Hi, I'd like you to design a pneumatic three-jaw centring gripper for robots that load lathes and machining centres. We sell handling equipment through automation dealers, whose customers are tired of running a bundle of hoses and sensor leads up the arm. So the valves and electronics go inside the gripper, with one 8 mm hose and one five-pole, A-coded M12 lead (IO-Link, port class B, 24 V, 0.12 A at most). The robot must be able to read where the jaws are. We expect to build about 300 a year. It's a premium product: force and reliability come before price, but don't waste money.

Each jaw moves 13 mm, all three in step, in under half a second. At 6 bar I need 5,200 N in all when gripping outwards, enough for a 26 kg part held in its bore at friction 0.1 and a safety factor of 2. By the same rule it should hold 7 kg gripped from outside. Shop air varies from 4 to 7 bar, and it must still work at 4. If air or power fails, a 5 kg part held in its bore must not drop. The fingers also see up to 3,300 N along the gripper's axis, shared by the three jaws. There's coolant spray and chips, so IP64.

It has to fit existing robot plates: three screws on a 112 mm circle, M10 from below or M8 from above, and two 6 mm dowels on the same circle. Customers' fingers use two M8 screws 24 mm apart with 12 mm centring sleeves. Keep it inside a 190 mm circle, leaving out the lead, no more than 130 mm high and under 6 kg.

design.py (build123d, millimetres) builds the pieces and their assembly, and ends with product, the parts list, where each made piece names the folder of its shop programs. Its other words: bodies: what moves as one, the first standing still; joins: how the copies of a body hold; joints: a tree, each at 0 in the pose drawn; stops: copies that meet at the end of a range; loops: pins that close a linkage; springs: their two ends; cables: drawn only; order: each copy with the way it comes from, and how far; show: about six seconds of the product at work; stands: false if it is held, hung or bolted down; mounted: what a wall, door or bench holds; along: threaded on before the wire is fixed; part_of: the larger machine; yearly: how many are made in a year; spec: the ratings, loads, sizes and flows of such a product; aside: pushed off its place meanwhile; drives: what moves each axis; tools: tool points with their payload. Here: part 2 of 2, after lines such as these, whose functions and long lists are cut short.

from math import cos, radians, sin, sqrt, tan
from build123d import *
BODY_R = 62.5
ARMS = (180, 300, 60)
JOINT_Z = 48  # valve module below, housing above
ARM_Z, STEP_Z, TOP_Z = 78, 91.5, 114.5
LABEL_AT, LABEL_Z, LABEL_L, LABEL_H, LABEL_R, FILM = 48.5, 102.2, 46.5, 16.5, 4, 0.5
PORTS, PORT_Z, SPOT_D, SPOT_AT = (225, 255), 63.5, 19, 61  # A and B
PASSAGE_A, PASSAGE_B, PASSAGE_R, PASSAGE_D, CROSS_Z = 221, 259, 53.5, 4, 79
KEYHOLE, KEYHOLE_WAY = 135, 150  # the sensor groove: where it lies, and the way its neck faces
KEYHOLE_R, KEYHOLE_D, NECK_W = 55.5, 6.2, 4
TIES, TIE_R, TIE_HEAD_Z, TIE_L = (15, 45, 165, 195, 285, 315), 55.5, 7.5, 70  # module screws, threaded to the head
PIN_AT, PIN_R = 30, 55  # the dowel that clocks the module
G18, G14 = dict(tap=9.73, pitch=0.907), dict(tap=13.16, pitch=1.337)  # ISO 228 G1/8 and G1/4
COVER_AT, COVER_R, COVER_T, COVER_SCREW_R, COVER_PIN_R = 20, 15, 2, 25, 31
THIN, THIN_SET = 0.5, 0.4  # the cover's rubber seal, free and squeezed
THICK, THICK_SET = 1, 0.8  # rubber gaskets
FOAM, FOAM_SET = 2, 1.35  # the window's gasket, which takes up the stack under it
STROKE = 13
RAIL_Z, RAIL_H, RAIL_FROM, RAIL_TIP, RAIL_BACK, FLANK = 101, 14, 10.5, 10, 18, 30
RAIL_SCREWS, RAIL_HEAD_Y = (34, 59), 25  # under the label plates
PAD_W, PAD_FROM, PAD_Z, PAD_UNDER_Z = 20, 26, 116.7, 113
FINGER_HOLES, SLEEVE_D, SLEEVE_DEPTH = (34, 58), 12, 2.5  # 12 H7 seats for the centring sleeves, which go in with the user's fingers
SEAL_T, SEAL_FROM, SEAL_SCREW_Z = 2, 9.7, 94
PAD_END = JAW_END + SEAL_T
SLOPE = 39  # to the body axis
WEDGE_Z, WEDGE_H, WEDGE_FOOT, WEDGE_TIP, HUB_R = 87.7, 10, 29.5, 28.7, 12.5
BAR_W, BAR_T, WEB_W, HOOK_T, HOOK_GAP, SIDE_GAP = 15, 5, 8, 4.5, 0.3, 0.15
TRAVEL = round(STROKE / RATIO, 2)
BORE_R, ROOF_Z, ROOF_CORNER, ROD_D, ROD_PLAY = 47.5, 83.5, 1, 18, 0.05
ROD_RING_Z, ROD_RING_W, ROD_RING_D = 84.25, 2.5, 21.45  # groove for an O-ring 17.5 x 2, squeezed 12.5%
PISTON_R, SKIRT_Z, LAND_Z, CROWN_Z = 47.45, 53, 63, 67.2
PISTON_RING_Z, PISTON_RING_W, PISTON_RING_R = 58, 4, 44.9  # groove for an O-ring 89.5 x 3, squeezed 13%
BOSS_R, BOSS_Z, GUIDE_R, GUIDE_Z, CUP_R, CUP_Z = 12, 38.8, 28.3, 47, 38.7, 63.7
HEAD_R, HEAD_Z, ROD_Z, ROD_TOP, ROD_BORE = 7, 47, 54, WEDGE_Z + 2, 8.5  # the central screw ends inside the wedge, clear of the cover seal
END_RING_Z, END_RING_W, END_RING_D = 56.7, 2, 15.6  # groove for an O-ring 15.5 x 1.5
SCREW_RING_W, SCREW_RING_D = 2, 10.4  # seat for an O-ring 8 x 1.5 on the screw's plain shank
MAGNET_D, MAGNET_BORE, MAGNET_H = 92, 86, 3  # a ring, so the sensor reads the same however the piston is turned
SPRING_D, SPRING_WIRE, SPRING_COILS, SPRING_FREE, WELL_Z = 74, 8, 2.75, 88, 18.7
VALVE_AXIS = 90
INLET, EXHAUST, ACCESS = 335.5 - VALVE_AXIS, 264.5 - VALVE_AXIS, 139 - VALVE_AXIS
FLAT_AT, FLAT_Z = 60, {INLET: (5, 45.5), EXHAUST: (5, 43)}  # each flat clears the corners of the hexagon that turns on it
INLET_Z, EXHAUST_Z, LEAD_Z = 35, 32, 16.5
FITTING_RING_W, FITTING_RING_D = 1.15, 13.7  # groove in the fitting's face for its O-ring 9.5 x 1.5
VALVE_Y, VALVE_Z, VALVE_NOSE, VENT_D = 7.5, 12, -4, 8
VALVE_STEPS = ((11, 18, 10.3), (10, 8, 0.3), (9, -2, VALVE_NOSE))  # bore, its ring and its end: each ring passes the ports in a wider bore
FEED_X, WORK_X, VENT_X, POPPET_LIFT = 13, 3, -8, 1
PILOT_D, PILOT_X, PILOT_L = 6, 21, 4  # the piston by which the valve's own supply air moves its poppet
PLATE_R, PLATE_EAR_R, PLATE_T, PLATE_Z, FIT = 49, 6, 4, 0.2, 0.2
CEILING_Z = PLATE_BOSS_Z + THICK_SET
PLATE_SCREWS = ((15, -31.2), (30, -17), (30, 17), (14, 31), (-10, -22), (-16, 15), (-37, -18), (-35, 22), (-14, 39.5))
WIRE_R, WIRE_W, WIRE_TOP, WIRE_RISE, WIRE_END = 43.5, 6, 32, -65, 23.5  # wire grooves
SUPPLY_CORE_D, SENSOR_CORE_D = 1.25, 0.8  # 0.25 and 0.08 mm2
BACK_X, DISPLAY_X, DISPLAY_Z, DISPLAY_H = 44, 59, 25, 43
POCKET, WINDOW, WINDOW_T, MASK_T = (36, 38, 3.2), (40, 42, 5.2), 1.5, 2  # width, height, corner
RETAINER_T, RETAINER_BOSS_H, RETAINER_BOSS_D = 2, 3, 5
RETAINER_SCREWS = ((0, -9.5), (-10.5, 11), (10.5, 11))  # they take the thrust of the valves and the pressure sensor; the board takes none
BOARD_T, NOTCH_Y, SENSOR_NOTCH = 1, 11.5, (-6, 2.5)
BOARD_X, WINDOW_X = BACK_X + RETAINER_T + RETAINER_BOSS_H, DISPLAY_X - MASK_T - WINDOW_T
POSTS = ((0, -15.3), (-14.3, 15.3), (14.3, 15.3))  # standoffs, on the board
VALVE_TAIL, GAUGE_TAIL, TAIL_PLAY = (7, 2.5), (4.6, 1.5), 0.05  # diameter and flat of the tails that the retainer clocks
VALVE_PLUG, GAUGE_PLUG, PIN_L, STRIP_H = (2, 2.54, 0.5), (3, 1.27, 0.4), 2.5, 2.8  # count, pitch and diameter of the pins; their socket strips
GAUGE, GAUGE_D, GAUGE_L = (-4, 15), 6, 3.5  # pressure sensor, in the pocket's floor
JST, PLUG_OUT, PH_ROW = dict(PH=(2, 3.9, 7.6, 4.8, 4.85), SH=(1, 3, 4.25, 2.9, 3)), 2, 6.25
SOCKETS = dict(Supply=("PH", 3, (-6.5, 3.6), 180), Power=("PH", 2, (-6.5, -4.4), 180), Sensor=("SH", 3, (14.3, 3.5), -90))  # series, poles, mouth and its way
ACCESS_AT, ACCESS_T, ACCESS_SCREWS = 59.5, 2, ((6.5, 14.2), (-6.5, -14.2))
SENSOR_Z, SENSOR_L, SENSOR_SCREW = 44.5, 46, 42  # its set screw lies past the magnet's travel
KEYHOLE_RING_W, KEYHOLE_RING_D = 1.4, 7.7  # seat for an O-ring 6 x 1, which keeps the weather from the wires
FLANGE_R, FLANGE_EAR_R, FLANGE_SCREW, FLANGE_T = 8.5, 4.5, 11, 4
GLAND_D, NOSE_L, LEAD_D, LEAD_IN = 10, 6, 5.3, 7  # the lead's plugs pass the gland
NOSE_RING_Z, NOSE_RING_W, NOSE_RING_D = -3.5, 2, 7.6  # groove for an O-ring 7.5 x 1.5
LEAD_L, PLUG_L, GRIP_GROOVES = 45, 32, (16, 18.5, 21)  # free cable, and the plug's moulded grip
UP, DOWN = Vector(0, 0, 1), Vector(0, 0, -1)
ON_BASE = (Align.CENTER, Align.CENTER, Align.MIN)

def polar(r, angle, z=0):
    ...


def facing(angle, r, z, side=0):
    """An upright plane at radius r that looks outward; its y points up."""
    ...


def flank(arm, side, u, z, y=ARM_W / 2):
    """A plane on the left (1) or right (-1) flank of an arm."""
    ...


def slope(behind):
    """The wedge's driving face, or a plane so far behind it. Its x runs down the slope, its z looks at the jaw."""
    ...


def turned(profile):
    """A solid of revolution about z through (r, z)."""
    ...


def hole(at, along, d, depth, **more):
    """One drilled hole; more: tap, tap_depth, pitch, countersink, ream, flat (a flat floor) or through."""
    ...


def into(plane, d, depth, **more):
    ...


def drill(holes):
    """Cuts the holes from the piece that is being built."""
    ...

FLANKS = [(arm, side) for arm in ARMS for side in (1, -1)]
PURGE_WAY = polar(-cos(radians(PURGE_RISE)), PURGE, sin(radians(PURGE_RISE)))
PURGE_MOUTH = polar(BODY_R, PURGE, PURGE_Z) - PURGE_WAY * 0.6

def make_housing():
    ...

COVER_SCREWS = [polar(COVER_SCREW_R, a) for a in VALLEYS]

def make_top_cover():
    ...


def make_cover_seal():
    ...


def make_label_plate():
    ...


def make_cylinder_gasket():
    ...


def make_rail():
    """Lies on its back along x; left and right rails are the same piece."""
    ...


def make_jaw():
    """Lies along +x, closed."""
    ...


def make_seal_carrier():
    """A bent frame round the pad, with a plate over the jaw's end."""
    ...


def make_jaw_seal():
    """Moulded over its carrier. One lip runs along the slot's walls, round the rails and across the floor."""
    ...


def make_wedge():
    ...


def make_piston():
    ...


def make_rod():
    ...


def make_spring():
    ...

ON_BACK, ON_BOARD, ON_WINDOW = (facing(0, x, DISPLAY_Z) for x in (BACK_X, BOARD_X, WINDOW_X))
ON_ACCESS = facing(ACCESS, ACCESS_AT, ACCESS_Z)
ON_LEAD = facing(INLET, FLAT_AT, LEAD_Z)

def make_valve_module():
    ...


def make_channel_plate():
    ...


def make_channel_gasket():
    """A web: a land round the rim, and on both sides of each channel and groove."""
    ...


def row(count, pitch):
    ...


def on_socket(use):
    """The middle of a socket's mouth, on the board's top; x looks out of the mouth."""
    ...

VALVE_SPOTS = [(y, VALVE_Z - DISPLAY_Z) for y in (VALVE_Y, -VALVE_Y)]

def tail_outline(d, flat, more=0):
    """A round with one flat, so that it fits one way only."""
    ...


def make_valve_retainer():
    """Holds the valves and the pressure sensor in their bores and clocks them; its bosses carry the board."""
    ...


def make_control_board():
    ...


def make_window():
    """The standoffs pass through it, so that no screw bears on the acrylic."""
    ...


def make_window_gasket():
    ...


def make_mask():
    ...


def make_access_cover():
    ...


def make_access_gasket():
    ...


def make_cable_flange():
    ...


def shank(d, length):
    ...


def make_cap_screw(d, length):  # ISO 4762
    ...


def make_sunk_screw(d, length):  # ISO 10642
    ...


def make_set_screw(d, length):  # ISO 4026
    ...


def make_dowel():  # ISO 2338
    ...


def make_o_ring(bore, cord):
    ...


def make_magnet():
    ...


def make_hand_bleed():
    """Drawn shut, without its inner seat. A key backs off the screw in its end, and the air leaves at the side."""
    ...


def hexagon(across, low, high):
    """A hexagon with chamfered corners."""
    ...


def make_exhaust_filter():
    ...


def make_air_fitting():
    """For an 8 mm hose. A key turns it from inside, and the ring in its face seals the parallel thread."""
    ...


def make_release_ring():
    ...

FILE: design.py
def make_lead():
    """The cable with the moulded grip of its plug, from the inlet flat outward."""
    waist, shoulder = (5.2, 14.5), (7.6, 24)
    grip = [(3.7, 0), (6.4, 3), (6.4, 4.3), (5, 6), waist, shoulder, (7.6, 30.5), (6, 31), (6, PLUG_L), (0, PLUG_L)]
    with BuildPart() as lead:
        add(turned([(0, -LEAD_IN), (LEAD_D / 2, -LEAD_IN), (LEAD_D / 2, LEAD_L), *[(r, LEAD_L + z) for r, z in grip]]))
        for z in GRIP_GROOVES:
            r = waist[0] + (shoulder[0] - waist[0]) * (z - waist[1]) / (shoulder[1] - waist[1])
            with Locations((r, 0, LEAD_L + z), (-r, 0, LEAD_L + z)):
                Cylinder(0.7, 12, rotation=(90, 0, 0), mode=Mode.SUBTRACT)
    return lead.part


def make_plug_nut():
    """M12 x 1 to IEC 61076-2-101, A-coded: key and five pins."""
    with BuildPart() as part:
        add(hexagon(17, 3, 7))
        add(turned([(0, 0), (6, 0), (6, 0.5), (7.8, 0.5), (8.1, 0.8), (8.1, 3), (6, 3), (6, 16.5), (5.3, 16.5), (5.3, 17.5), (6, 17.5), (6, 20), (5.3, 20.7), (0, 20.7)]))
        drill([hole((0, 0, 20.7), DOWN, 8.3, 9, flat=True)])
        with Locations((0, 0, 11.7), *[polar(2.5, a, 11.7) for a in (45, 135, 225, 315)]):
            Cylinder(0.5, 6.5, align=ON_BASE)
        with Locations(polar(4.1, 90, 11.7)):
            Cylinder(0.7, 8, align=ON_BASE)
    return part.part


def keyed_tail(tail, pins):
    """The end of a valve or of the pressure sensor: a tail with a flat, by which it is also pulled, and its contact pins."""
    count, pitch, d = pins
    with BuildPart() as part:
        extrude(tail_outline(*tail), RETAINER_T)
        chamfer(part.faces().sort_by(Axis.Z)[-1].edges(), 0.3)
        with Locations([(x, 0, RETAINER_T) for x in row(count, pitch)]):
            Cylinder(d / 2, PIN_L, align=ON_BASE)
    return part.part


def make_valve_body():
    """Pilot-operated 3/2 cartridge along z, at the module's x: solenoid behind, then pilot piston, feed port, work port, and the vent in its nose."""
    outside, waist = [], 4.2
    for (d, ring, _), port in zip(VALVE_STEPS[::-1], (None, WORK_X, FEED_X)):
        r, root = d / 2 - 0.03, d / 2 - 1.2
        if port is None:
            outside += [(r - 0.3, VALVE_NOSE), (r, VALVE_NOSE + 0.6)]
        else:
            outside += [(outside[-1][0], port - 2.3), (waist, port - 2.3), (waist, port + 2.3), (r, port + 2.3)]
        outside += [(r, ring - 1), (root, ring - 1), (root, ring + 1), (r, ring + 1)]
    pilot, low, high = PILOT_D / 2 + 0.03, PILOT_X - POPPET_LIFT - 0.2, PILOT_X + PILOT_L + 0.2  # the solenoid's own small seat and bores are left out
    inside = [(0, high), (pilot, high), (pilot, low), (1.25, low), (1.25, FEED_X + 2.5), (2.25, FEED_X + 2.5), (2.25, WORK_X + 2), (3.7, WORK_X + 2), (3.7, WORK_X - 2),
              (2.25, WORK_X - 2), (2.25, VALVE_NOSE)]
    with BuildPart() as body:
        add(turned([*outside, (r, BACK_X), (0, BACK_X), *inside]))
        drill([into(facing(a, r, x), 3.5, r, flat=True) for x in (FEED_X, WORK_X) for a in (90, 270)])
        add(Pos(0, 0, BACK_X) * keyed_tail(VALVE_TAIL, VALVE_PLUG))
    return body.part


def make_valve_poppet():
    """At rest it shuts the feed seat and leaves the vent open."""
    low, high = WORK_X - 2 + POPPET_LIFT, WORK_X + 2
    return turned([(0, low), (2.75, low), (2.75, high), (0.8, high), (0.8, FEED_X + 2), (1.22, FEED_X + 2),
                   (1.22, PILOT_X), (PILOT_D / 2, PILOT_X), (PILOT_D / 2, PILOT_X + PILOT_L), (0, PILOT_X + PILOT_L)])


def make_pressure_sensor():
    r = GAUGE_D / 2 - 0.03
    with BuildPart() as sensor:
        add(turned([(0.8, -GAUGE_L), (r, -GAUGE_L), (r, -2.7), (2.2, -2.7), (2.2, -1.3), (r, -1.3), (r, 0), (0, 0), (0, -2), (0.8, -2)]))
        add(keyed_tail(GAUGE_TAIL, GAUGE_PLUG))
    return sensor.part


def make_position_sensor():
    with BuildPart() as sensor:
        Cylinder(KEYHOLE_D / 2 - 0.05, SENSOR_L, align=ON_BASE)
        chamfer(sensor.faces().sort_by(Axis.Z)[-1].edges(), 1)
        drill([into(facing(0, KEYHOLE_D / 2, SENSOR_SCREW), 3, KEYHOLE_D, flat=True)])
    return sensor.part


POST_L, POST_THREAD = DISPLAY_X - MASK_T - BOARD_X - BOARD_T, 5


def make_standoff():
    with BuildPart() as post:
        with BuildSketch():
            RegularPolygon(2, 6, major_radius=False)
        extrude(amount=POST_L)
        add(turned([*shank(2.5, POST_THREAD), (1.25, 0), (0, 0)]))
        drill([hole((0, 0, POST_L), DOWN, 2.5, POST_THREAD, flat=True)])
    return post.part


def plug_nose(series, poles, tight=0):
    """Section of the plug's nose, at the socket's mouth; the cut corner keys it."""
    pitch, ends, _, high, _ = JST[series]
    y, z = ((poles - 1) * pitch + ends) / 2 - 0.7 + tight, high / 2 - 0.55 + tight
    with BuildSketch(facing(0, 0, high / 2)) as sketch:
        Polygon((-y, -z), (y, -z), (y, z - 0.6), (y - 0.6, z), (-y, z), align=None)
    return sketch.sketch


def make_socket(series, poles):
    """Stands on z = 0 with its mouth at x = 0."""
    pitch, ends, long, high, deep = JST[series]
    with BuildPart() as socket:
        Box(long, (poles - 1) * pitch + ends, high, align=(Align.MAX, Align.CENTER, Align.MIN))
        extrude(plug_nose(series, poles), -deep, mode=Mode.SUBTRACT)
        if series == "PH":
            with Locations([(-PH_ROW, y, 0) for y in row(poles, pitch)]):
                Box(0.5, 0.5, 2, align=(Align.CENTER, Align.CENTER, Align.MAX))
    return socket.part


def make_plug(series, poles):
    pitch, ends, _, high, deep = JST[series]
    with BuildPart() as plug:
        extrude(plug_nose(series, poles, 0.02), -deep)
        with Locations((0, 0, high / 2)):
            Box(PLUG_OUT, (poles - 1) * pitch + ends - 0.1, high - 0.3, align=(Align.MIN, Align.CENTER, Align.CENTER))
    return plug.part


def make_socket_strip(count, pitch, d):
    """Hangs under the board; each contact has a funnel for its pin."""
    with BuildPart() as strip:
        Box(count * pitch, 2.2, STRIP_H, align=(Align.CENTER, Align.CENTER, Align.MAX))
        with Locations([(x, 0, 0) for x in row(count, pitch)]):
            Cylinder(d / 2, BOARD_T + 1, align=ON_BASE)
        drill([hole((x, 0, -STRIP_H), UP, d - 0.02, PIN_L, countersink=d + 0.7, flat=True) for x in row(count, pitch)])
    return strip.part


# ---------------------------------------------------------------- Assembly

MODULE = Rot(0, 0, VALVE_AXIS)
VALVES = [MODULE * facing(0, 0, VALVE_Z, y).location for y in (VALVE_Y, -VALVE_Y)]  # A closes, B opens
SENSOR = Pos(polar(KEYHOLE_R, KEYHOLE, SENSOR_Z)) * Rot(0, 0, KEYHOLE_WAY)


def placed(plane, x=0, y=0, z=0):
    """A place on one of the module's planes."""
    return MODULE * plane.location * Pos(x, y, z)


if __name__ == "__main__":
    rail, jaw, jaw_seal, carrier, label = make_rail(), make_jaw(), make_jaw_seal(), make_seal_carrier(), make_label_plate()
    rail_screw, module_screw, small_screw, lid_screw = make_cap_screw(5, 14), make_cap_screw(5, TIE_L), make_sunk_screw(3, 8), make_sunk_screw(2.5, 6)
    valve, poppet, standoff, valve_socket = make_valve_body(), make_valve_poppet(), make_standoff(), make_socket_strip(*VALVE_PLUG)
    outer_ring, middle_ring, inner_ring = (make_o_ring(d - 2.5, 1.5) for d, _, _ in VALVE_STEPS)
    long_screw, hand_bleed, small_plug = make_sunk_screw(3, 10), make_hand_bleed(), make_set_screw(5, 5)
    assembly = Compound(children=[
        Location() * make_housing(),  # Housing-1
        *[Rot(0, 0, a) * Plane((RAIL_FROM, s * RAIL_BACK, RAIL_Z), (1, 0, 0), (0, -s, 0)).location * rail for a, s in FLANKS],  # Rail
        *[flank(*f, u, RAIL_Z, RAIL_HEAD_Y).location * rail_screw for f in FLANKS for u in RAIL_SCREWS],  # Rail screw
        *[flank(*f, LABEL_AT, LABEL_Z).offset(-FILM).location * label for f in FLANKS],  # Label plate
        *[Rot(0, 0, a) * jaw for a in ARMS],  # Jaw
        *[Rot(0, 0, a) * jaw_seal for a in ARMS],  # Jaw seal
        *[Rot(0, 0, a) * carrier for a in ARMS],  # Seal carrier
        *[facing(a, PAD_END, SEAL_SCREW_Z).location * small_screw for a in ARMS],  # Seal screw
        Pos(0, 0, TOP_Z - THIN) * make_cover_seal(),  # Cover seal-1
        Pos(0, 0, TOP_Z) * make_top_cover(),  # Top cover-1
        *[Pos(p + UP * (TOP_Z + COVER_T)) * small_screw for p in COVER_SCREWS],  # Cover screw
        Location() * make_wedge(),  # Wedge-1
        Location() * make_rod(),  # Rod-1
        Location() * make_piston(),  # Piston-1
        Pos(0, 0, HEAD_Z) * Rot(180, 0, 0) * make_cap_screw(8, 50),  # Piston screw-1
        Pos(0, 0, LAND_Z) * make_magnet(),  # Magnet-1
        Pos(0, 0, PISTON_RING_Z) * make_o_ring(89.5, 3),  # Piston ring-1
        Pos(0, 0, ROD_RING_Z) * make_o_ring(17.5, 2),  # Rod ring-1
        Pos(0, 0, END_RING_Z) * make_o_ring(15.5, 1.5),  # Rod end ring-1
        Pos(0, 0, ROD_Z + SCREW_RING_W / 2) * make_o_ring(8, 1.5),  # Screw ring-1
        Pos(0, 0, WELL_Z) * make_spring(),  # Spring-1
        *[facing(a, SPOT_AT, PORT_Z).location * hand_bleed for a in PORTS],  # Hand bleed
        facing(PASSAGE_A, BODY_R - 0.1, CROSS_Z).location * small_plug,  # Small plug-1
        Plane(PURGE_MOUTH + PURGE_WAY * 1.3, z_dir=-PURGE_WAY).location * small_plug,  # Small plug-2
        Pos(0, 0, JOINT_Z - (THICK - THICK_SET) / 2) * make_cylinder_gasket(),  # Cylinder gasket-1
        MODULE * make_valve_module(),  # Valve module-1
        *[Pos(polar(TIE_R, a, TIE_HEAD_Z)) * Rot(180, 0, 0) * module_screw for a in TIES],  # Module screw
        Pos(polar(PIN_R, PIN_AT, JOINT_Z - 5)) * make_dowel(),  # Dowel-1
        MODULE * Pos(0, 0, CEILING_Z - (THICK + THICK_SET) / 2) * make_channel_gasket(),  # Channel gasket-1
        MODULE * Pos(0, 0, PLATE_Z) * make_channel_plate(),  # Channel plate-1
        *[MODULE * Pos(*p, PLATE_Z) * Rot(180, 0, 0) * long_screw for p in PLATE_SCREWS],  # Plate screw
        *[place * valve for place in VALVES],  # Valve body
        VALVES[0] * Pos(0, 0, -POPPET_LIFT) * poppet,  # Valve poppet-1
        VALVES[1] * poppet,  # Valve poppet-2
        *[place * Pos(0, 0, VALVE_STEPS[0][1]) * outer_ring for place in VALVES],  # Outer valve ring
        *[place * Pos(0, 0, VALVE_STEPS[1][1]) * middle_ring for place in VALVES],  # Middle valve ring
        *[place * Pos(0, 0, VALVE_STEPS[2][1]) * inner_ring for place in VALVES],  # Inner valve ring
        placed(ON_BACK, *GAUGE) * make_pressure_sensor(),  # Pressure sensor-1
        placed(ON_BACK, *GAUGE, -2) * make_o_ring(4.2, 1),  # Sensor ring-1
        placed(ON_BACK) * make_valve_retainer(),  # Valve retainer-1
        *[placed(ON_BACK, *p, RETAINER_T) * lid_screw for p in RETAINER_SCREWS],  # Retainer screw
        placed(ON_BOARD) * make_control_board(),  # Control board-1
        *[placed(ON_BOARD, *p) * valve_socket for p in VALVE_SPOTS],  # Valve socket
        placed(ON_BOARD, *GAUGE) * make_socket_strip(*GAUGE_PLUG),  # Pressure socket-1
        placed(ON_BOARD) * on_socket("Supply") * make_socket(*SOCKETS["Supply"][:2]),  # Supply socket-1
        placed(ON_BOARD) * on_socket("Supply") * make_plug(*SOCKETS["Supply"][:2]),  # Supply plug-1
        placed(ON_BOARD) * on_socket("Power") * make_socket(*SOCKETS["Power"][:2]),  # Power socket-1
        placed(ON_BOARD) * on_socket("Power") * make_plug(*SOCKETS["Power"][:2]),  # Power plug-1
        placed(ON_BOARD) * on_socket("Sensor") * make_socket(*SOCKETS["Sensor"][:2]),  # Sensor socket-1
        placed(ON_BOARD) * on_socket("Sensor") * make_plug(*SOCKETS["Sensor"][:2]),  # Sensor plug-1
        *[placed(ON_BOARD, *p, BOARD_T) * standoff for p in POSTS],  # Standoff
        placed(ON_WINDOW, z=-(FOAM + FOAM_SET) / 2) * make_window_gasket(),  # Window gasket-1
        placed(ON_WINDOW) * make_window(),  # Window-1
        placed(ON_WINDOW, z=WINDOW_T) * make_mask(),  # Mask-1
        *[placed(ON_WINDOW, *p, WINDOW_T + MASK_T) * lid_screw for p in POSTS],  # Window screw
        SENSOR * make_position_sensor(),  # Position sensor-1
        SENSOR * Pos(0, 0, JOINT_Z - SENSOR_Z - KEYHOLE_RING_W / 2) * make_o_ring(6, 1),  # Keyhole ring-1
        SENSOR * facing(0, 3.12, SENSOR_SCREW).location * make_set_screw(3, 6),  # Sensor screw-1
        placed(ON_ACCESS, z=-(THICK + THICK_SET) / 2) * make_access_gasket(),  # Access gasket-1
        placed(ON_ACCESS) * make_access_cover(),  # Access cover-1
        *[placed(ON_ACCESS, *p, ACCESS_T) * lid_screw for p in ACCESS_SCREWS],  # Access screw
        placed(facing(EXHAUST, FLAT_AT, EXHAUST_Z)) * make_exhaust_filter(),  # Exhaust filter-1
        placed(facing(INLET, FLAT_AT, INLET_Z)) * make_air_fitting(),  # Air fitting-1
        placed(facing(INLET, FLAT_AT, INLET_Z)) * make_release_ring(),  # Release ring-1
        placed(facing(INLET, FLAT_AT, INLET_Z), z=FITTING_RING_W / 2) * make_o_ring(9.5, 1.5),  # Fitting ring-1
        placed(ON_LEAD, z=NOSE_RING_Z) * make_o_ring(7.5, 1.5),  # Lead ring-1
        placed(ON_LEAD) * make_cable_flange(),  # Cable flange-1
        placed(ON_LEAD, FLANGE_SCREW, 0, FLANGE_T) * long_screw,  # Flange screw-1
        placed(ON_LEAD) * make_lead(),  # Lead-1
        placed(ON_LEAD, z=LEAD_L + PLUG_L) * Rot(0, 0, 30) * make_plug_nut(),  # Plug nut-1
    ])


def copies(name, count, first=1):
    return [f"{name}-{k}" for k in range(first, first + count)]


def made(name, material, finish, **more):
    return {name: {"folder": name.lower().replace(" ", "_"), "material": material, "finish": finish, **more}}


def thread(male, d, pitch, start, end):
    return {"male": male, "d": d, "pitch": pitch, "from": start, "to": end}


def put(names, way, travel):
    return {"put": [names] if isinstance(names, str) else names, "from": way, "travel": travel}


def outward(angle):
    """The way out of the module's side, in the product's frame."""
    return polar(1, angle + VALVE_AXIS)


def core(colour, d, points):
    """One insulated core through (place, heading) in the module's frame."""
    return {"d": d, "finish": f"{colour} plastic", "through": [["frame", p.rotate(Axis.Z, VALVE_AXIS), way.normalized().rotate(Axis.Z, VALVE_AXIS)] for p, way in points]}


def pole(use, number):
    """Where a core enters its plug, and its heading."""
    series, poles, *_ = SOCKETS[use]
    pitch, _, _, high, _ = JST[series]
    back = Plane(ON_BOARD.location * on_socket(use) * Pos(PLUG_OUT, row(poles, pitch)[number - 1], high / 2))
    return back.origin, -back.x_dir


def supply_core(colour, k, use, number):
    """Out of the jacket as one of a round bundle, along the groove, where the five fan out one above another, and through the link to its plug."""
    aside, lift, _ = polar(1.1, 90 + 72 * (0, 1, -1, 2, -2)[2 - k])
    end, way = pole(use, number)
    low, turn = LEAD_Z + 1.4 * k, 5.3
    return core(colour, SUPPLY_CORE_D, [
        *[(facing(INLET, r, LEAD_Z + lift, aside).origin, polar(-1, INLET)) for r in (FLAT_AT - LEAD_IN, WIRE_R + turn)],
        *[(polar(r, a, z), polar(1, a + 90)) for r, a, z in ((WIRE_R + aside, INLET + 7.5, LEAD_Z + lift), (WIRE_R + aside, WIRE_RISE, low), (WIRE_R, -WIRE_END, end.Z))],
        (Vector(BACK_X - 1.3, -14.9, end.Z), polar(1, 16)), (Vector(BOARD_X + 0.4, -12.9, end.Z), polar(1, 16)), (end - way * 0.4, way), (end, way)])


def sensor_core(colour, k):
    """Down from the sensor, along the groove and through the link, and up into its plug."""
    at, aside, turn = KEYHOLE - VALVE_AXIS, 0.9 * k, 4
    end, way = pole("Sensor", 2 - k)
    z = end.Z - turn
    return core(colour, SENSOR_CORE_D, [
        *[(facing(at, KEYHOLE_R, high, aside).origin, DOWN) for high in (SENSOR_Z, z + turn)],
        *[(facing(at, r, z, aside).origin, polar(-1, at)) for r in (KEYHOLE_R - turn, WIRE_R + turn)],
        *[(polar(WIRE_R - aside, a, z), polar(1, a - 90)) for a in (at - 6, WIRE_END + 1)],
        (Vector(BACK_X - 0.5, end.Y + 1, z), polar(1, -20)), (Vector(end.X - turn, end.Y, z), polar(1, 0)), (end, way)])


ANODISED, GASKET = "#303032 anodised aluminium", dict(material="rubber NBR", finish="black rubber")
# The solenoid only switches pilot air; that moves the poppet with 17 N at 6 bar against 9.5 N on its seat. A generic unit of 250 standard litres a minute
VALVE = "3/2 solenoid cartridge valve 11 mm, internally pilot-operated, 24 V 1 W, normally closed"
PILOT_FORCE = 0.6 * 3.1416 * PILOT_D**2 / 4
FITTING, LEAD = "push-in fitting G1/8 for 8 mm hose", "supply lead 24 V, PUR cable 5 x 0.25 mm2 with moulded M12 plug, 5 poles, A-coded"
# At 6 bar the air gives 4250 N and the spring 1420 (open) to 2270 (closed); the rings take 130. With friction 0.08 on greased wedge and rails
# the jaws get 0.96 of the rest, less 25 for their lips: 5300 to 6100 N opening, of which 1360 or more come from the spring.
# Closing, against the spring, they give 2400 (open) to 1600 N; 4 bar still closes them, with 330 N to spare at the piston.
PISTON_FORCE = 0.6 * 3.1416 * BORE_R**2
ALONG_WEDGE = [Vector(sin(radians(SLOPE)), 0, -cos(radians(SLOPE))).rotate(Axis.Z, a) for a in ARMS]
AT_INLET, AT_FILTER = outward(INLET) * (FLAT_AT + 10) + UP * INLET_Z, outward(EXHAUST) * (FLAT_AT - 2) + UP * EXHAUST_Z
VALVE_RINGS = ("Outer", "Middle", "Inner")
TOP_SOCKETS, UNDER_SOCKETS = [f"{use} socket-1" for use in SOCKETS], [*copies("Valve socket", 2), "Pressure socket-1"]
AT_PORTS = [polar(PASSAGE_R + 1, a, PORT_Z) for a in PORTS]

product = {
    "name": "Pneumatic three-jaw gripper with built-in valves",
    "yearly": 300,
    "pieces": {
        **made("Housing", "aluminium 7075-T6", ANODISED),
        **made("Valve module", "aluminium 7075-T6", ANODISED),
        **made("Rail", "case-hardening steel 16MnCr5", "steel"),
        **made("Jaw", "case-hardening steel 16MnCr5", "blackened steel"),
        **made("Jaw seal", "TPU", "#008cc8 plastic"),
        **made("Seal carrier", "steel DC01", "blackened steel"),
        **made("Wedge", "case-hardening steel 16MnCr5", "steel"),
        **made("Rod", "case-hardening steel 16MnCr5", "steel"),
        **made("Piston", "aluminium 7075-T6", "#77756c anodised aluminium"),
        **made("Spring", "spring steel", "steel"),
        **made("Top cover", "stainless steel 304", "stainless steel"),
        **made("Cover seal", **GASKET),
        **made("Label plate", "PC", "#3e3e40 plastic"),
        **made("Cylinder gasket", **GASKET),
        **made("Channel plate", "stainless steel 304", "stainless steel"),
        **made("Channel gasket", **GASKET),
        **made("Valve retainer", "aluminium 6061-T6", ANODISED),
        **made("Control board", "FR4", "green plastic"),
        **made("Window", "acrylic", "clear"),
        **made("Window gasket", "foam", "black rubber"),  # closed-cell
        **made("Mask", "aluminium 5052-H32", ANODISED),
        **made("Access cover", "aluminium 5052-H32", ANODISED),
        **made("Access gasket", **GASKET),
        **made("Cable flange", "stainless steel 303", "stainless steel"),
        "Rail screw": {"bought": "ISO4762 M5x14"},
        "Module screw": {"bought": f"cap screw DIN 912 M5 x {TIE_L}, fully threaded, class 10.9", "material": "steel", "finish": "blackened steel",
                         "threads": [thread(True, 5, 0.8, [0, 0, 0], [0, 0, -TIE_L])]},
        "Piston screw": {"bought": "ISO4762 M8x50"},
        **{name: {"bought": "ISO10642 M3x8", "finish": "stainless steel"} for name in ("Seal screw", "Cover screw")},
        **{name: {"bought": "ISO10642 M2.5x6", "finish": "stainless steel"} for name in ("Window screw", "Access screw", "Retainer screw")},
        **{name: {"bought": "ISO10642 M3x10", "finish": "stainless steel"} for name in ("Plate screw", "Flange screw")},
        "Small plug": {"bought": "ISO4026 M5x5", "finish": "zinc steel"},
        "Sensor screw": {"bought": "ISO4026 M3x6"},
        "Dowel": {"bought": "ISO2338 4x10"},
        "Magnet": {"bought": f"bonded neodymium ring magnet {MAGNET_D} x {MAGNET_BORE} x {MAGNET_H}, magnetised axially", "material": "steel", "finish": "dark grey plastic", "grams": 15},
        "Piston ring": {"bought": "ORING 89.5x3"},
        "Rod ring": {"bought": "ORING 17.5x2"},
        "Rod end ring": {"bought": "ORING 15.5x1.5"},
        "Screw ring": {"bought": "ORING 8x1.5"},
        **{f"{place} valve ring": {"bought": f"ORING {d - 2.5}x1.5"} for place, (d, _, _) in zip(VALVE_RINGS, VALVE_STEPS)},
        "Keyhole ring": {"bought": "ORING 6x1"},
        "Sensor ring": {"bought": "ORING 4.2x1"},
        "Lead ring": {"bought": "ORING 7.5x1.5"},
        "Fitting ring": {"bought": "ORING 9.5x1.5"},
        "Hand bleed": {"bought": "hand bleed valve G1/8, opened with a key, 10 bar", "material": "brass", "finish": "nickel", "grams": 9, "threads": [thread(True, *G18.values(), [0, 0, 0], [0, 0, -4])]},
        "Exhaust filter": {"bought": "flat sintered exhaust filter G1/4", "material": "brass", "finish": "brass", "grams": 12, "threads": [thread(True, *G14.values(), [0, 0, 0], [0, 0, -6])]},
        "Air fitting": {"bought": FITTING, "material": "brass", "finish": "nickel", "grams": 14, "threads": [thread(True, *G18.values(), [0, 0, 0], [0, 0, -5.5])]},
        "Release ring": {"bought": FITTING, "material": "acetal (POM)", "finish": "#1878b8 plastic", "grams": 1},
        "Lead": {"bought": LEAD, "material": "TPU", "finish": "black plastic", "grams": 10},
        "Plug nut": {"bought": LEAD, "material": "brass", "finish": "nickel", "grams": 16},
        "Valve body": {"bought": VALVE, "material": "steel", "finish": "stainless steel", "grams": 22},
        "Valve poppet": {"bought": VALVE, "material": "steel", "finish": "stainless steel", "grams": 2},
        "Pressure sensor": {"bought": "pressure sensor 0 to 10 bar, 3.3 V 3 mA, analogue", "material": "steel", "finish": "stainless steel", "grams": 0.5},
        "Position sensor": {"bought": "potted analogue Hall position sensor 6 mm, 3.3 V 6 mA", "material": "PA6", "finish": "black plastic", "grams": 3,
                            "threads": [thread(False, 3, 0.5, [3, 0, SENSOR_SCREW], [-3, 0, SENSOR_SCREW])]},
        "Standoff": {"bought": "hexagon standoff M2.5 x 7, male and female", "material": "brass", "finish": "brass", "grams": 0.8,
                     "threads": [thread(True, 2.5, 0.45, [0, 0, 0], [0, 0, -POST_THREAD]), thread(False, 2.5, 0.45, [0, 0, POST_L], [0, 0, POST_L - POST_THREAD])]},
        **{f"{use} {kind}": {"bought": f"JST {series} {kind}, {poles} poles, {dict(PH=2, SH=1)[series]} A", "material": "PA6", "finish": "white plastic", "grams": 0.2}
           for use, (series, poles, *_) in SOCKETS.items() for kind in ("socket", "plug")},
        **{f"{use} socket": {"bought": f"low-profile socket strip, {poles} poles, pitch {pitch}, 1 A", "material": "PA6", "finish": "black plastic", "grams": 0.1}
           for use, (poles, pitch, _) in (("Valve", VALVE_PLUG), ("Pressure", GAUGE_PLUG))},
    },
    "bodies": {
        "frame": ["Housing-1"],
        "piston": ["Piston-1", "Rod-1", "Wedge-1", "Piston screw-1", "Piston ring-1", "Rod end ring-1", "Screw ring-1", "Magnet-1"],
        **{f"jaw {k}": [f"Jaw-{k}", f"Jaw seal-{k}", f"Seal carrier-{k}", f"Seal screw-{k}"] for k in (1, 2, 3)},
        "poppet A": ["Valve poppet-1"],
        "poppet B": ["Valve poppet-2"],
    },
    "joins": [
        *[[c, "Housing-1", "glue"] for c in copies("Label plate", 6)],
        ["Magnet-1", "Piston-1", "glue"],
        *[[f"Jaw seal-{k}", f"Seal carrier-{k}", "overmould"] for k in (1, 2, 3)],
        *[[c, "Control board-1", "solder"] for c in TOP_SOCKETS + UNDER_SOCKETS],
        *[[f"{use} plug-1", f"{use} socket-1", "press"] for use in SOCKETS],
        *[[f"Valve body-{k}", f"Valve socket-{k}", "press"] for k in (1, 2)], ["Pressure sensor-1", "Pressure socket-1", "press"],
        *[[c, "Housing-1", "glue"] for c in copies("Hand bleed", 2) + copies("Small plug", 2)],  # thread sealant
        ["Cable flange-1", "Lead-1", "glue"],  # potted in the flange, which takes the pull
        ["Mask-1", "Window-1", "glue"],
        *[[c, "Mask-1", "glue"] for c in copies("Window screw", 3)],  # removable sealant under their heads
        ["Piston screw-1", "Wedge-1", "glue"],  # medium threadlocker; the other screws have it too and aren't listed
    ],
    "joints": [
        {"name": "piston", "type": "slide", "on": "frame", "moves": "piston", "at": [0, 0, ROOF_Z], "axis": UP, "range": [0, TRAVEL]},
        *[{"name": f"jaw {k}", "type": "slide", "on": "frame", "moves": f"jaw {k}", "at": polar(LABEL_AT, a, RAIL_Z), "axis": polar(1, a), "range": [0, STROKE]} for k, a in enumerate(ARMS, 1)],
        *[{"name": f"valve {v}", "type": "slide", "on": "frame", "moves": f"poppet {v}", "at": (place * Pos(0, 0, WORK_X)).position, "axis": outward(0) * way, "range": [0, POPPET_LIFT]}
          for v, place, way in zip("AB", VALVES, (1, -1))],
    ],
    "loops": [{"between": [f"jaw {k}", "piston"], "type": "slot", "at": (Rot(0, 0, a) * slope(BAR_T / 2).location * Pos(-WEDGE_H / 2, 0, 0)).position,
               "axis": polar(1, a + 90), "along": ALONG_WEDGE[k - 1]} for k, a in enumerate(ARMS, 1)],
    "stops": [{"joint": "piston", "at": 0, "between": ["Piston-1", "Valve module-1"]}, {"joint": "piston", "at": TRAVEL, "between": ["Piston-1", "Housing-1"]},
              *[{"joint": f"valve {v}", "at": at, "between": [f"Valve poppet-{k}", f"Valve body-{k}"]} for k, v in enumerate("AB", 1) for at in (0, POPPET_LIFT)]],
    "springs": [{"copy": "Spring-1", "from": ["frame", [0, 0, WELL_Z]], "to": ["piston", [0, 0, CUP_Z]]}],
    "drives": [{"joint": "piston", "by": ["Housing-1", "Piston-1"], "rated": round(PISTON_FORCE), "peak": round(PISTON_FORCE * 7 / 6), "speed": 100},
               *[{"joint": f"valve {v}", "by": [f"Valve body-{k}", f"Valve poppet-{k}"], "rated": round(PILOT_FORCE), "peak": round(PILOT_FORCE * 7 / 6), "speed": 100} for k, v in enumerate("AB", 1)]],
    "tools": [{"on": f"Jaw-{k}", "at": polar(sum(FINGER_HOLES) / 2, a, PAD_Z), "payload_kg": 8.7} for k, a in enumerate(ARMS, 1)],
    # Supply rails, as on an IO-Link class B port, with no copper between them:
    # - logic, 24 V 40 mA on pins 1 (brown) and 3 (blue) of the M12 plug, with IO-Link on pin 4 (black), to the supply plug, J1.
    #   The board's regulator gives 3.3 V 25 mA to the controller and both sensors;
    # - valves, 24 V 45 mA on pins 2 (white) and 5 (grey), to the power plug, J6, and on through a fuse, a surge clamp and a reverse diode.
    # Valves A and B, 42 mA each and one at a time; an analogue input reads the pressure sensor. All three plug into the board's back.
    # The position sensor has three cores (3.3 V, signal, ground) to the sensor plug, J2. With the valve rail off both valves vent, and the spring opens the jaws.
    # Both leads are crimped and plugged before they go in: the supply lead is laid into its groove from below, the sensor's is led through the access pocket.
    "cables": [*[supply_core(colour, k, use, number) for k, (colour, use, number) in enumerate(
                   (("grey", "Power", 2), ("white", "Power", 1), ("blue", "Supply", 3), ("black", "Supply", 2), ("brown", "Supply", 1)), -2)],
               *[sensor_core(colour, k) for k, colour in enumerate(("blue", "black", "brown"), -1)]],
    "order": [
        {"put": ["Housing-1"]},
        put("Rod ring-1", DOWN, 40),
        *[put(copies("Rail", 2, 2 * k + 1), polar(1, a), 72) for k, a in enumerate(ARMS)],
        *[put(copies("Rail screw", 2, 2 * k + 1), polar(1, a + 90 * side), 25) for k, (a, side) in enumerate(FLANKS)],
        *[put(f"Label plate-{k}", polar(1, a + 90 * side), 10) for k, (a, side) in enumerate(FLANKS, 1)],
        *[{"group": f"seal {k}", "steps": [{"put": [f"Seal carrier-{k}"]}, put(f"Jaw seal-{k}", polar(1, a, 1), 40)]} for k, a in enumerate(ARMS, 1)],
        *[{"group": f"jaw {k}", "steps": [{"put": [f"Jaw-{k}"]}, {"put": [f"@seal {k}"], "path": [polar(SEAL_T + 0.1, a), UP * 32]}, put(f"Seal screw-{k}", polar(1, a), 12)]}
          for k, a in enumerate(ARMS, 1)],
        *[put(f"@jaw {k}", polar(1, a), 76) for k, a in enumerate(ARMS, 1)],
        # The jaws stand drawn out on their rails; the wedge's bars enter their T-slots from above and pull them in
        {**put("Wedge-1", UP, 30), "aside": {f"{name}-{k}": polar(24, a) for k, a in enumerate(ARMS, 1) for name in ("Jaw", "Jaw seal", "Seal carrier", "Seal screw")}},

        {"group": "rod", "steps": [{"put": ["Rod-1"]}, put("Rod end ring-1", DOWN, 8), put("Screw ring-1", DOWN, 6)]},
        {"group": "piston", "steps": [{"put": ["Piston-1"]}, put("Piston ring-1", DOWN, 18), put("Magnet-1", UP, 8), put("@rod", UP, 16)]},
        put("@piston", DOWN, 46),
        put("Piston screw-1", DOWN, 62),
        *[{"group": f"valve {k}", "steps": [{"put": [f"Valve body-{k}", f"Valve poppet-{k}"]}, *[put(f"{place} valve ring-{k}", outward(180), 28) for place in VALVE_RINGS]]} for k in (1, 2)],
        {"group": "pressure sensor", "steps": [{"put": ["Pressure sensor-1"]}, put("Sensor ring-1", outward(180), 5)]},
        {"group": "board", "steps": [{"put": ["Control board-1"]}, put(TOP_SOCKETS, outward(0), 8), put(UNDER_SOCKETS, outward(180), 6)]},
        {"group": "lead", "steps": [{"put": ["Lead-1", "Plug nut-1"]}, put("Cable flange-1", -outward(INLET), 15), put("Lead ring-1", -outward(INLET), 8)]},
        {"group": "display lid", "steps": [{"put": ["Mask-1"]}, put("Window-1", outward(180), 6)]},
        {"group": "module", "steps": [
            {"put": ["Valve module-1"]}, put("Dowel-1", UP, 12), put("Keyhole ring-1", UP, 8), put("Position sensor-1", UP, 12),
            put("@lead", outward(INLET), 15), put("Flange screw-1", outward(INLET), 15),
            *[put(f"@valve {k}", outward(0), 72) for k in (1, 2)], put("@pressure sensor", outward(0), 28),
            put("Valve retainer-1", outward(0), 22), put(copies("Retainer screw", 3), outward(0), 26), put("@board", outward(0), 22), put(copies("Standoff", 3), outward(0), 22),
            *[{"put": [f"{use} plug-1"], "path": [pole(use, 1)[1].rotate(Axis.Z, VALVE_AXIS) * -(JST[series][4] + 0.3), outward(0) * 14]} for use, (series, *_) in SOCKETS.items()],
            put("Window gasket-1", outward(0), 10), put("@display lid", outward(0), 10), put(copies("Window screw", 3), outward(0), 14),
            put("Access gasket-1", outward(ACCESS), 8), put("Access cover-1", outward(ACCESS), 8), put(copies("Access screw", 2), outward(ACCESS), 12),
            put("Channel gasket-1", DOWN, 8), put("Channel plate-1", DOWN, 8), put(copies("Plate screw", len(PLATE_SCREWS)), DOWN, 14)]},
        # The housing stands on its arms, so the gasket lies in its seat. The spring goes in at its free length; the module's screws catch before it bears, and draw the module home
        put("Cylinder gasket-1", DOWN, 12),
        put("Spring-1", DOWN, 26),
        put("@module", DOWN, 66),
        put(copies("Module screw", 6), DOWN, 82),
        put("Sensor screw-1", polar(1, KEYHOLE_WAY), 16),
        put("Cover seal-1", UP, 6), put("Top cover-1", UP, 6), put(copies("Cover screw", 3), UP, 12),
        *[put(f"Hand bleed-{k}", polar(1, a), 10) for k, a in enumerate(PORTS, 1)],
        put("Small plug-1", polar(1, PASSAGE_A), 10), put("Small plug-2", -PURGE_WAY, 10),
        {"group": "fitting", "steps": [{"put": ["Air fitting-1", "Release ring-1"]}, put("Fitting ring-1", -outward(INLET), 8)]},
        put("Exhaust filter-1", outward(EXHAUST), 12), put("@fitting", outward(INLET), 12),
    ],
    "show": [step for opening in (TRAVEL, TRAVEL / 2) for step in (
        {"move": {"valve A": POPPET_LIFT, "valve B": POPPET_LIFT}, "seconds": 0.3}, {"move": {"piston": opening}, "seconds": 1.2},
        {"move": {"valve A": 0, "valve B": 0}, "seconds": 0.3}, {"move": {"piston": 0}, "seconds": 1.2})],
    "stands": False, "mounted": ["Valve module-1"], "part_of": "industrial robot",
    "spec": {
        "grams": 5300, "volts": 24, "watts": 2.9, "ip": 64,
        "mates": [["Valve module-1", "PCD 112"], ["Jaw-1", "M8"], ["Housing-1", "M10"]],
        "work": [{"drive": "piston", "by": "fluid", "out": f"jaw {k}", "travel": STROKE, "newtons": 1730, "rated": round(PISTON_FORCE)} for k in (1, 2, 3)],
        "loads": [{"in": "Housing-1", "bar": 7},
                  *[{"on": f"Jaw-{k}", "newtons": 1100, "way": UP, "at": polar(sum(FINGER_HOLES) / 2, a, PAD_Z)} for k, a in enumerate(ARMS, 1)]],  # 3300 N along the axis
        "flows": [{"of": "air", "bar": 6, "in": a, "out": b, "open": {f"valve {v}": on}, "shut": {f"valve {v}": POPPET_LIFT - on}, "bore": 2.5}  # 250 standard litres a minute
                  for v, port, feeds in zip("AB", AT_PORTS, (0, POPPET_LIFT)) for a, b, on in ((AT_INLET, port, feeds), (port, AT_FILTER, POPPET_LIFT - feeds))],
    },
}
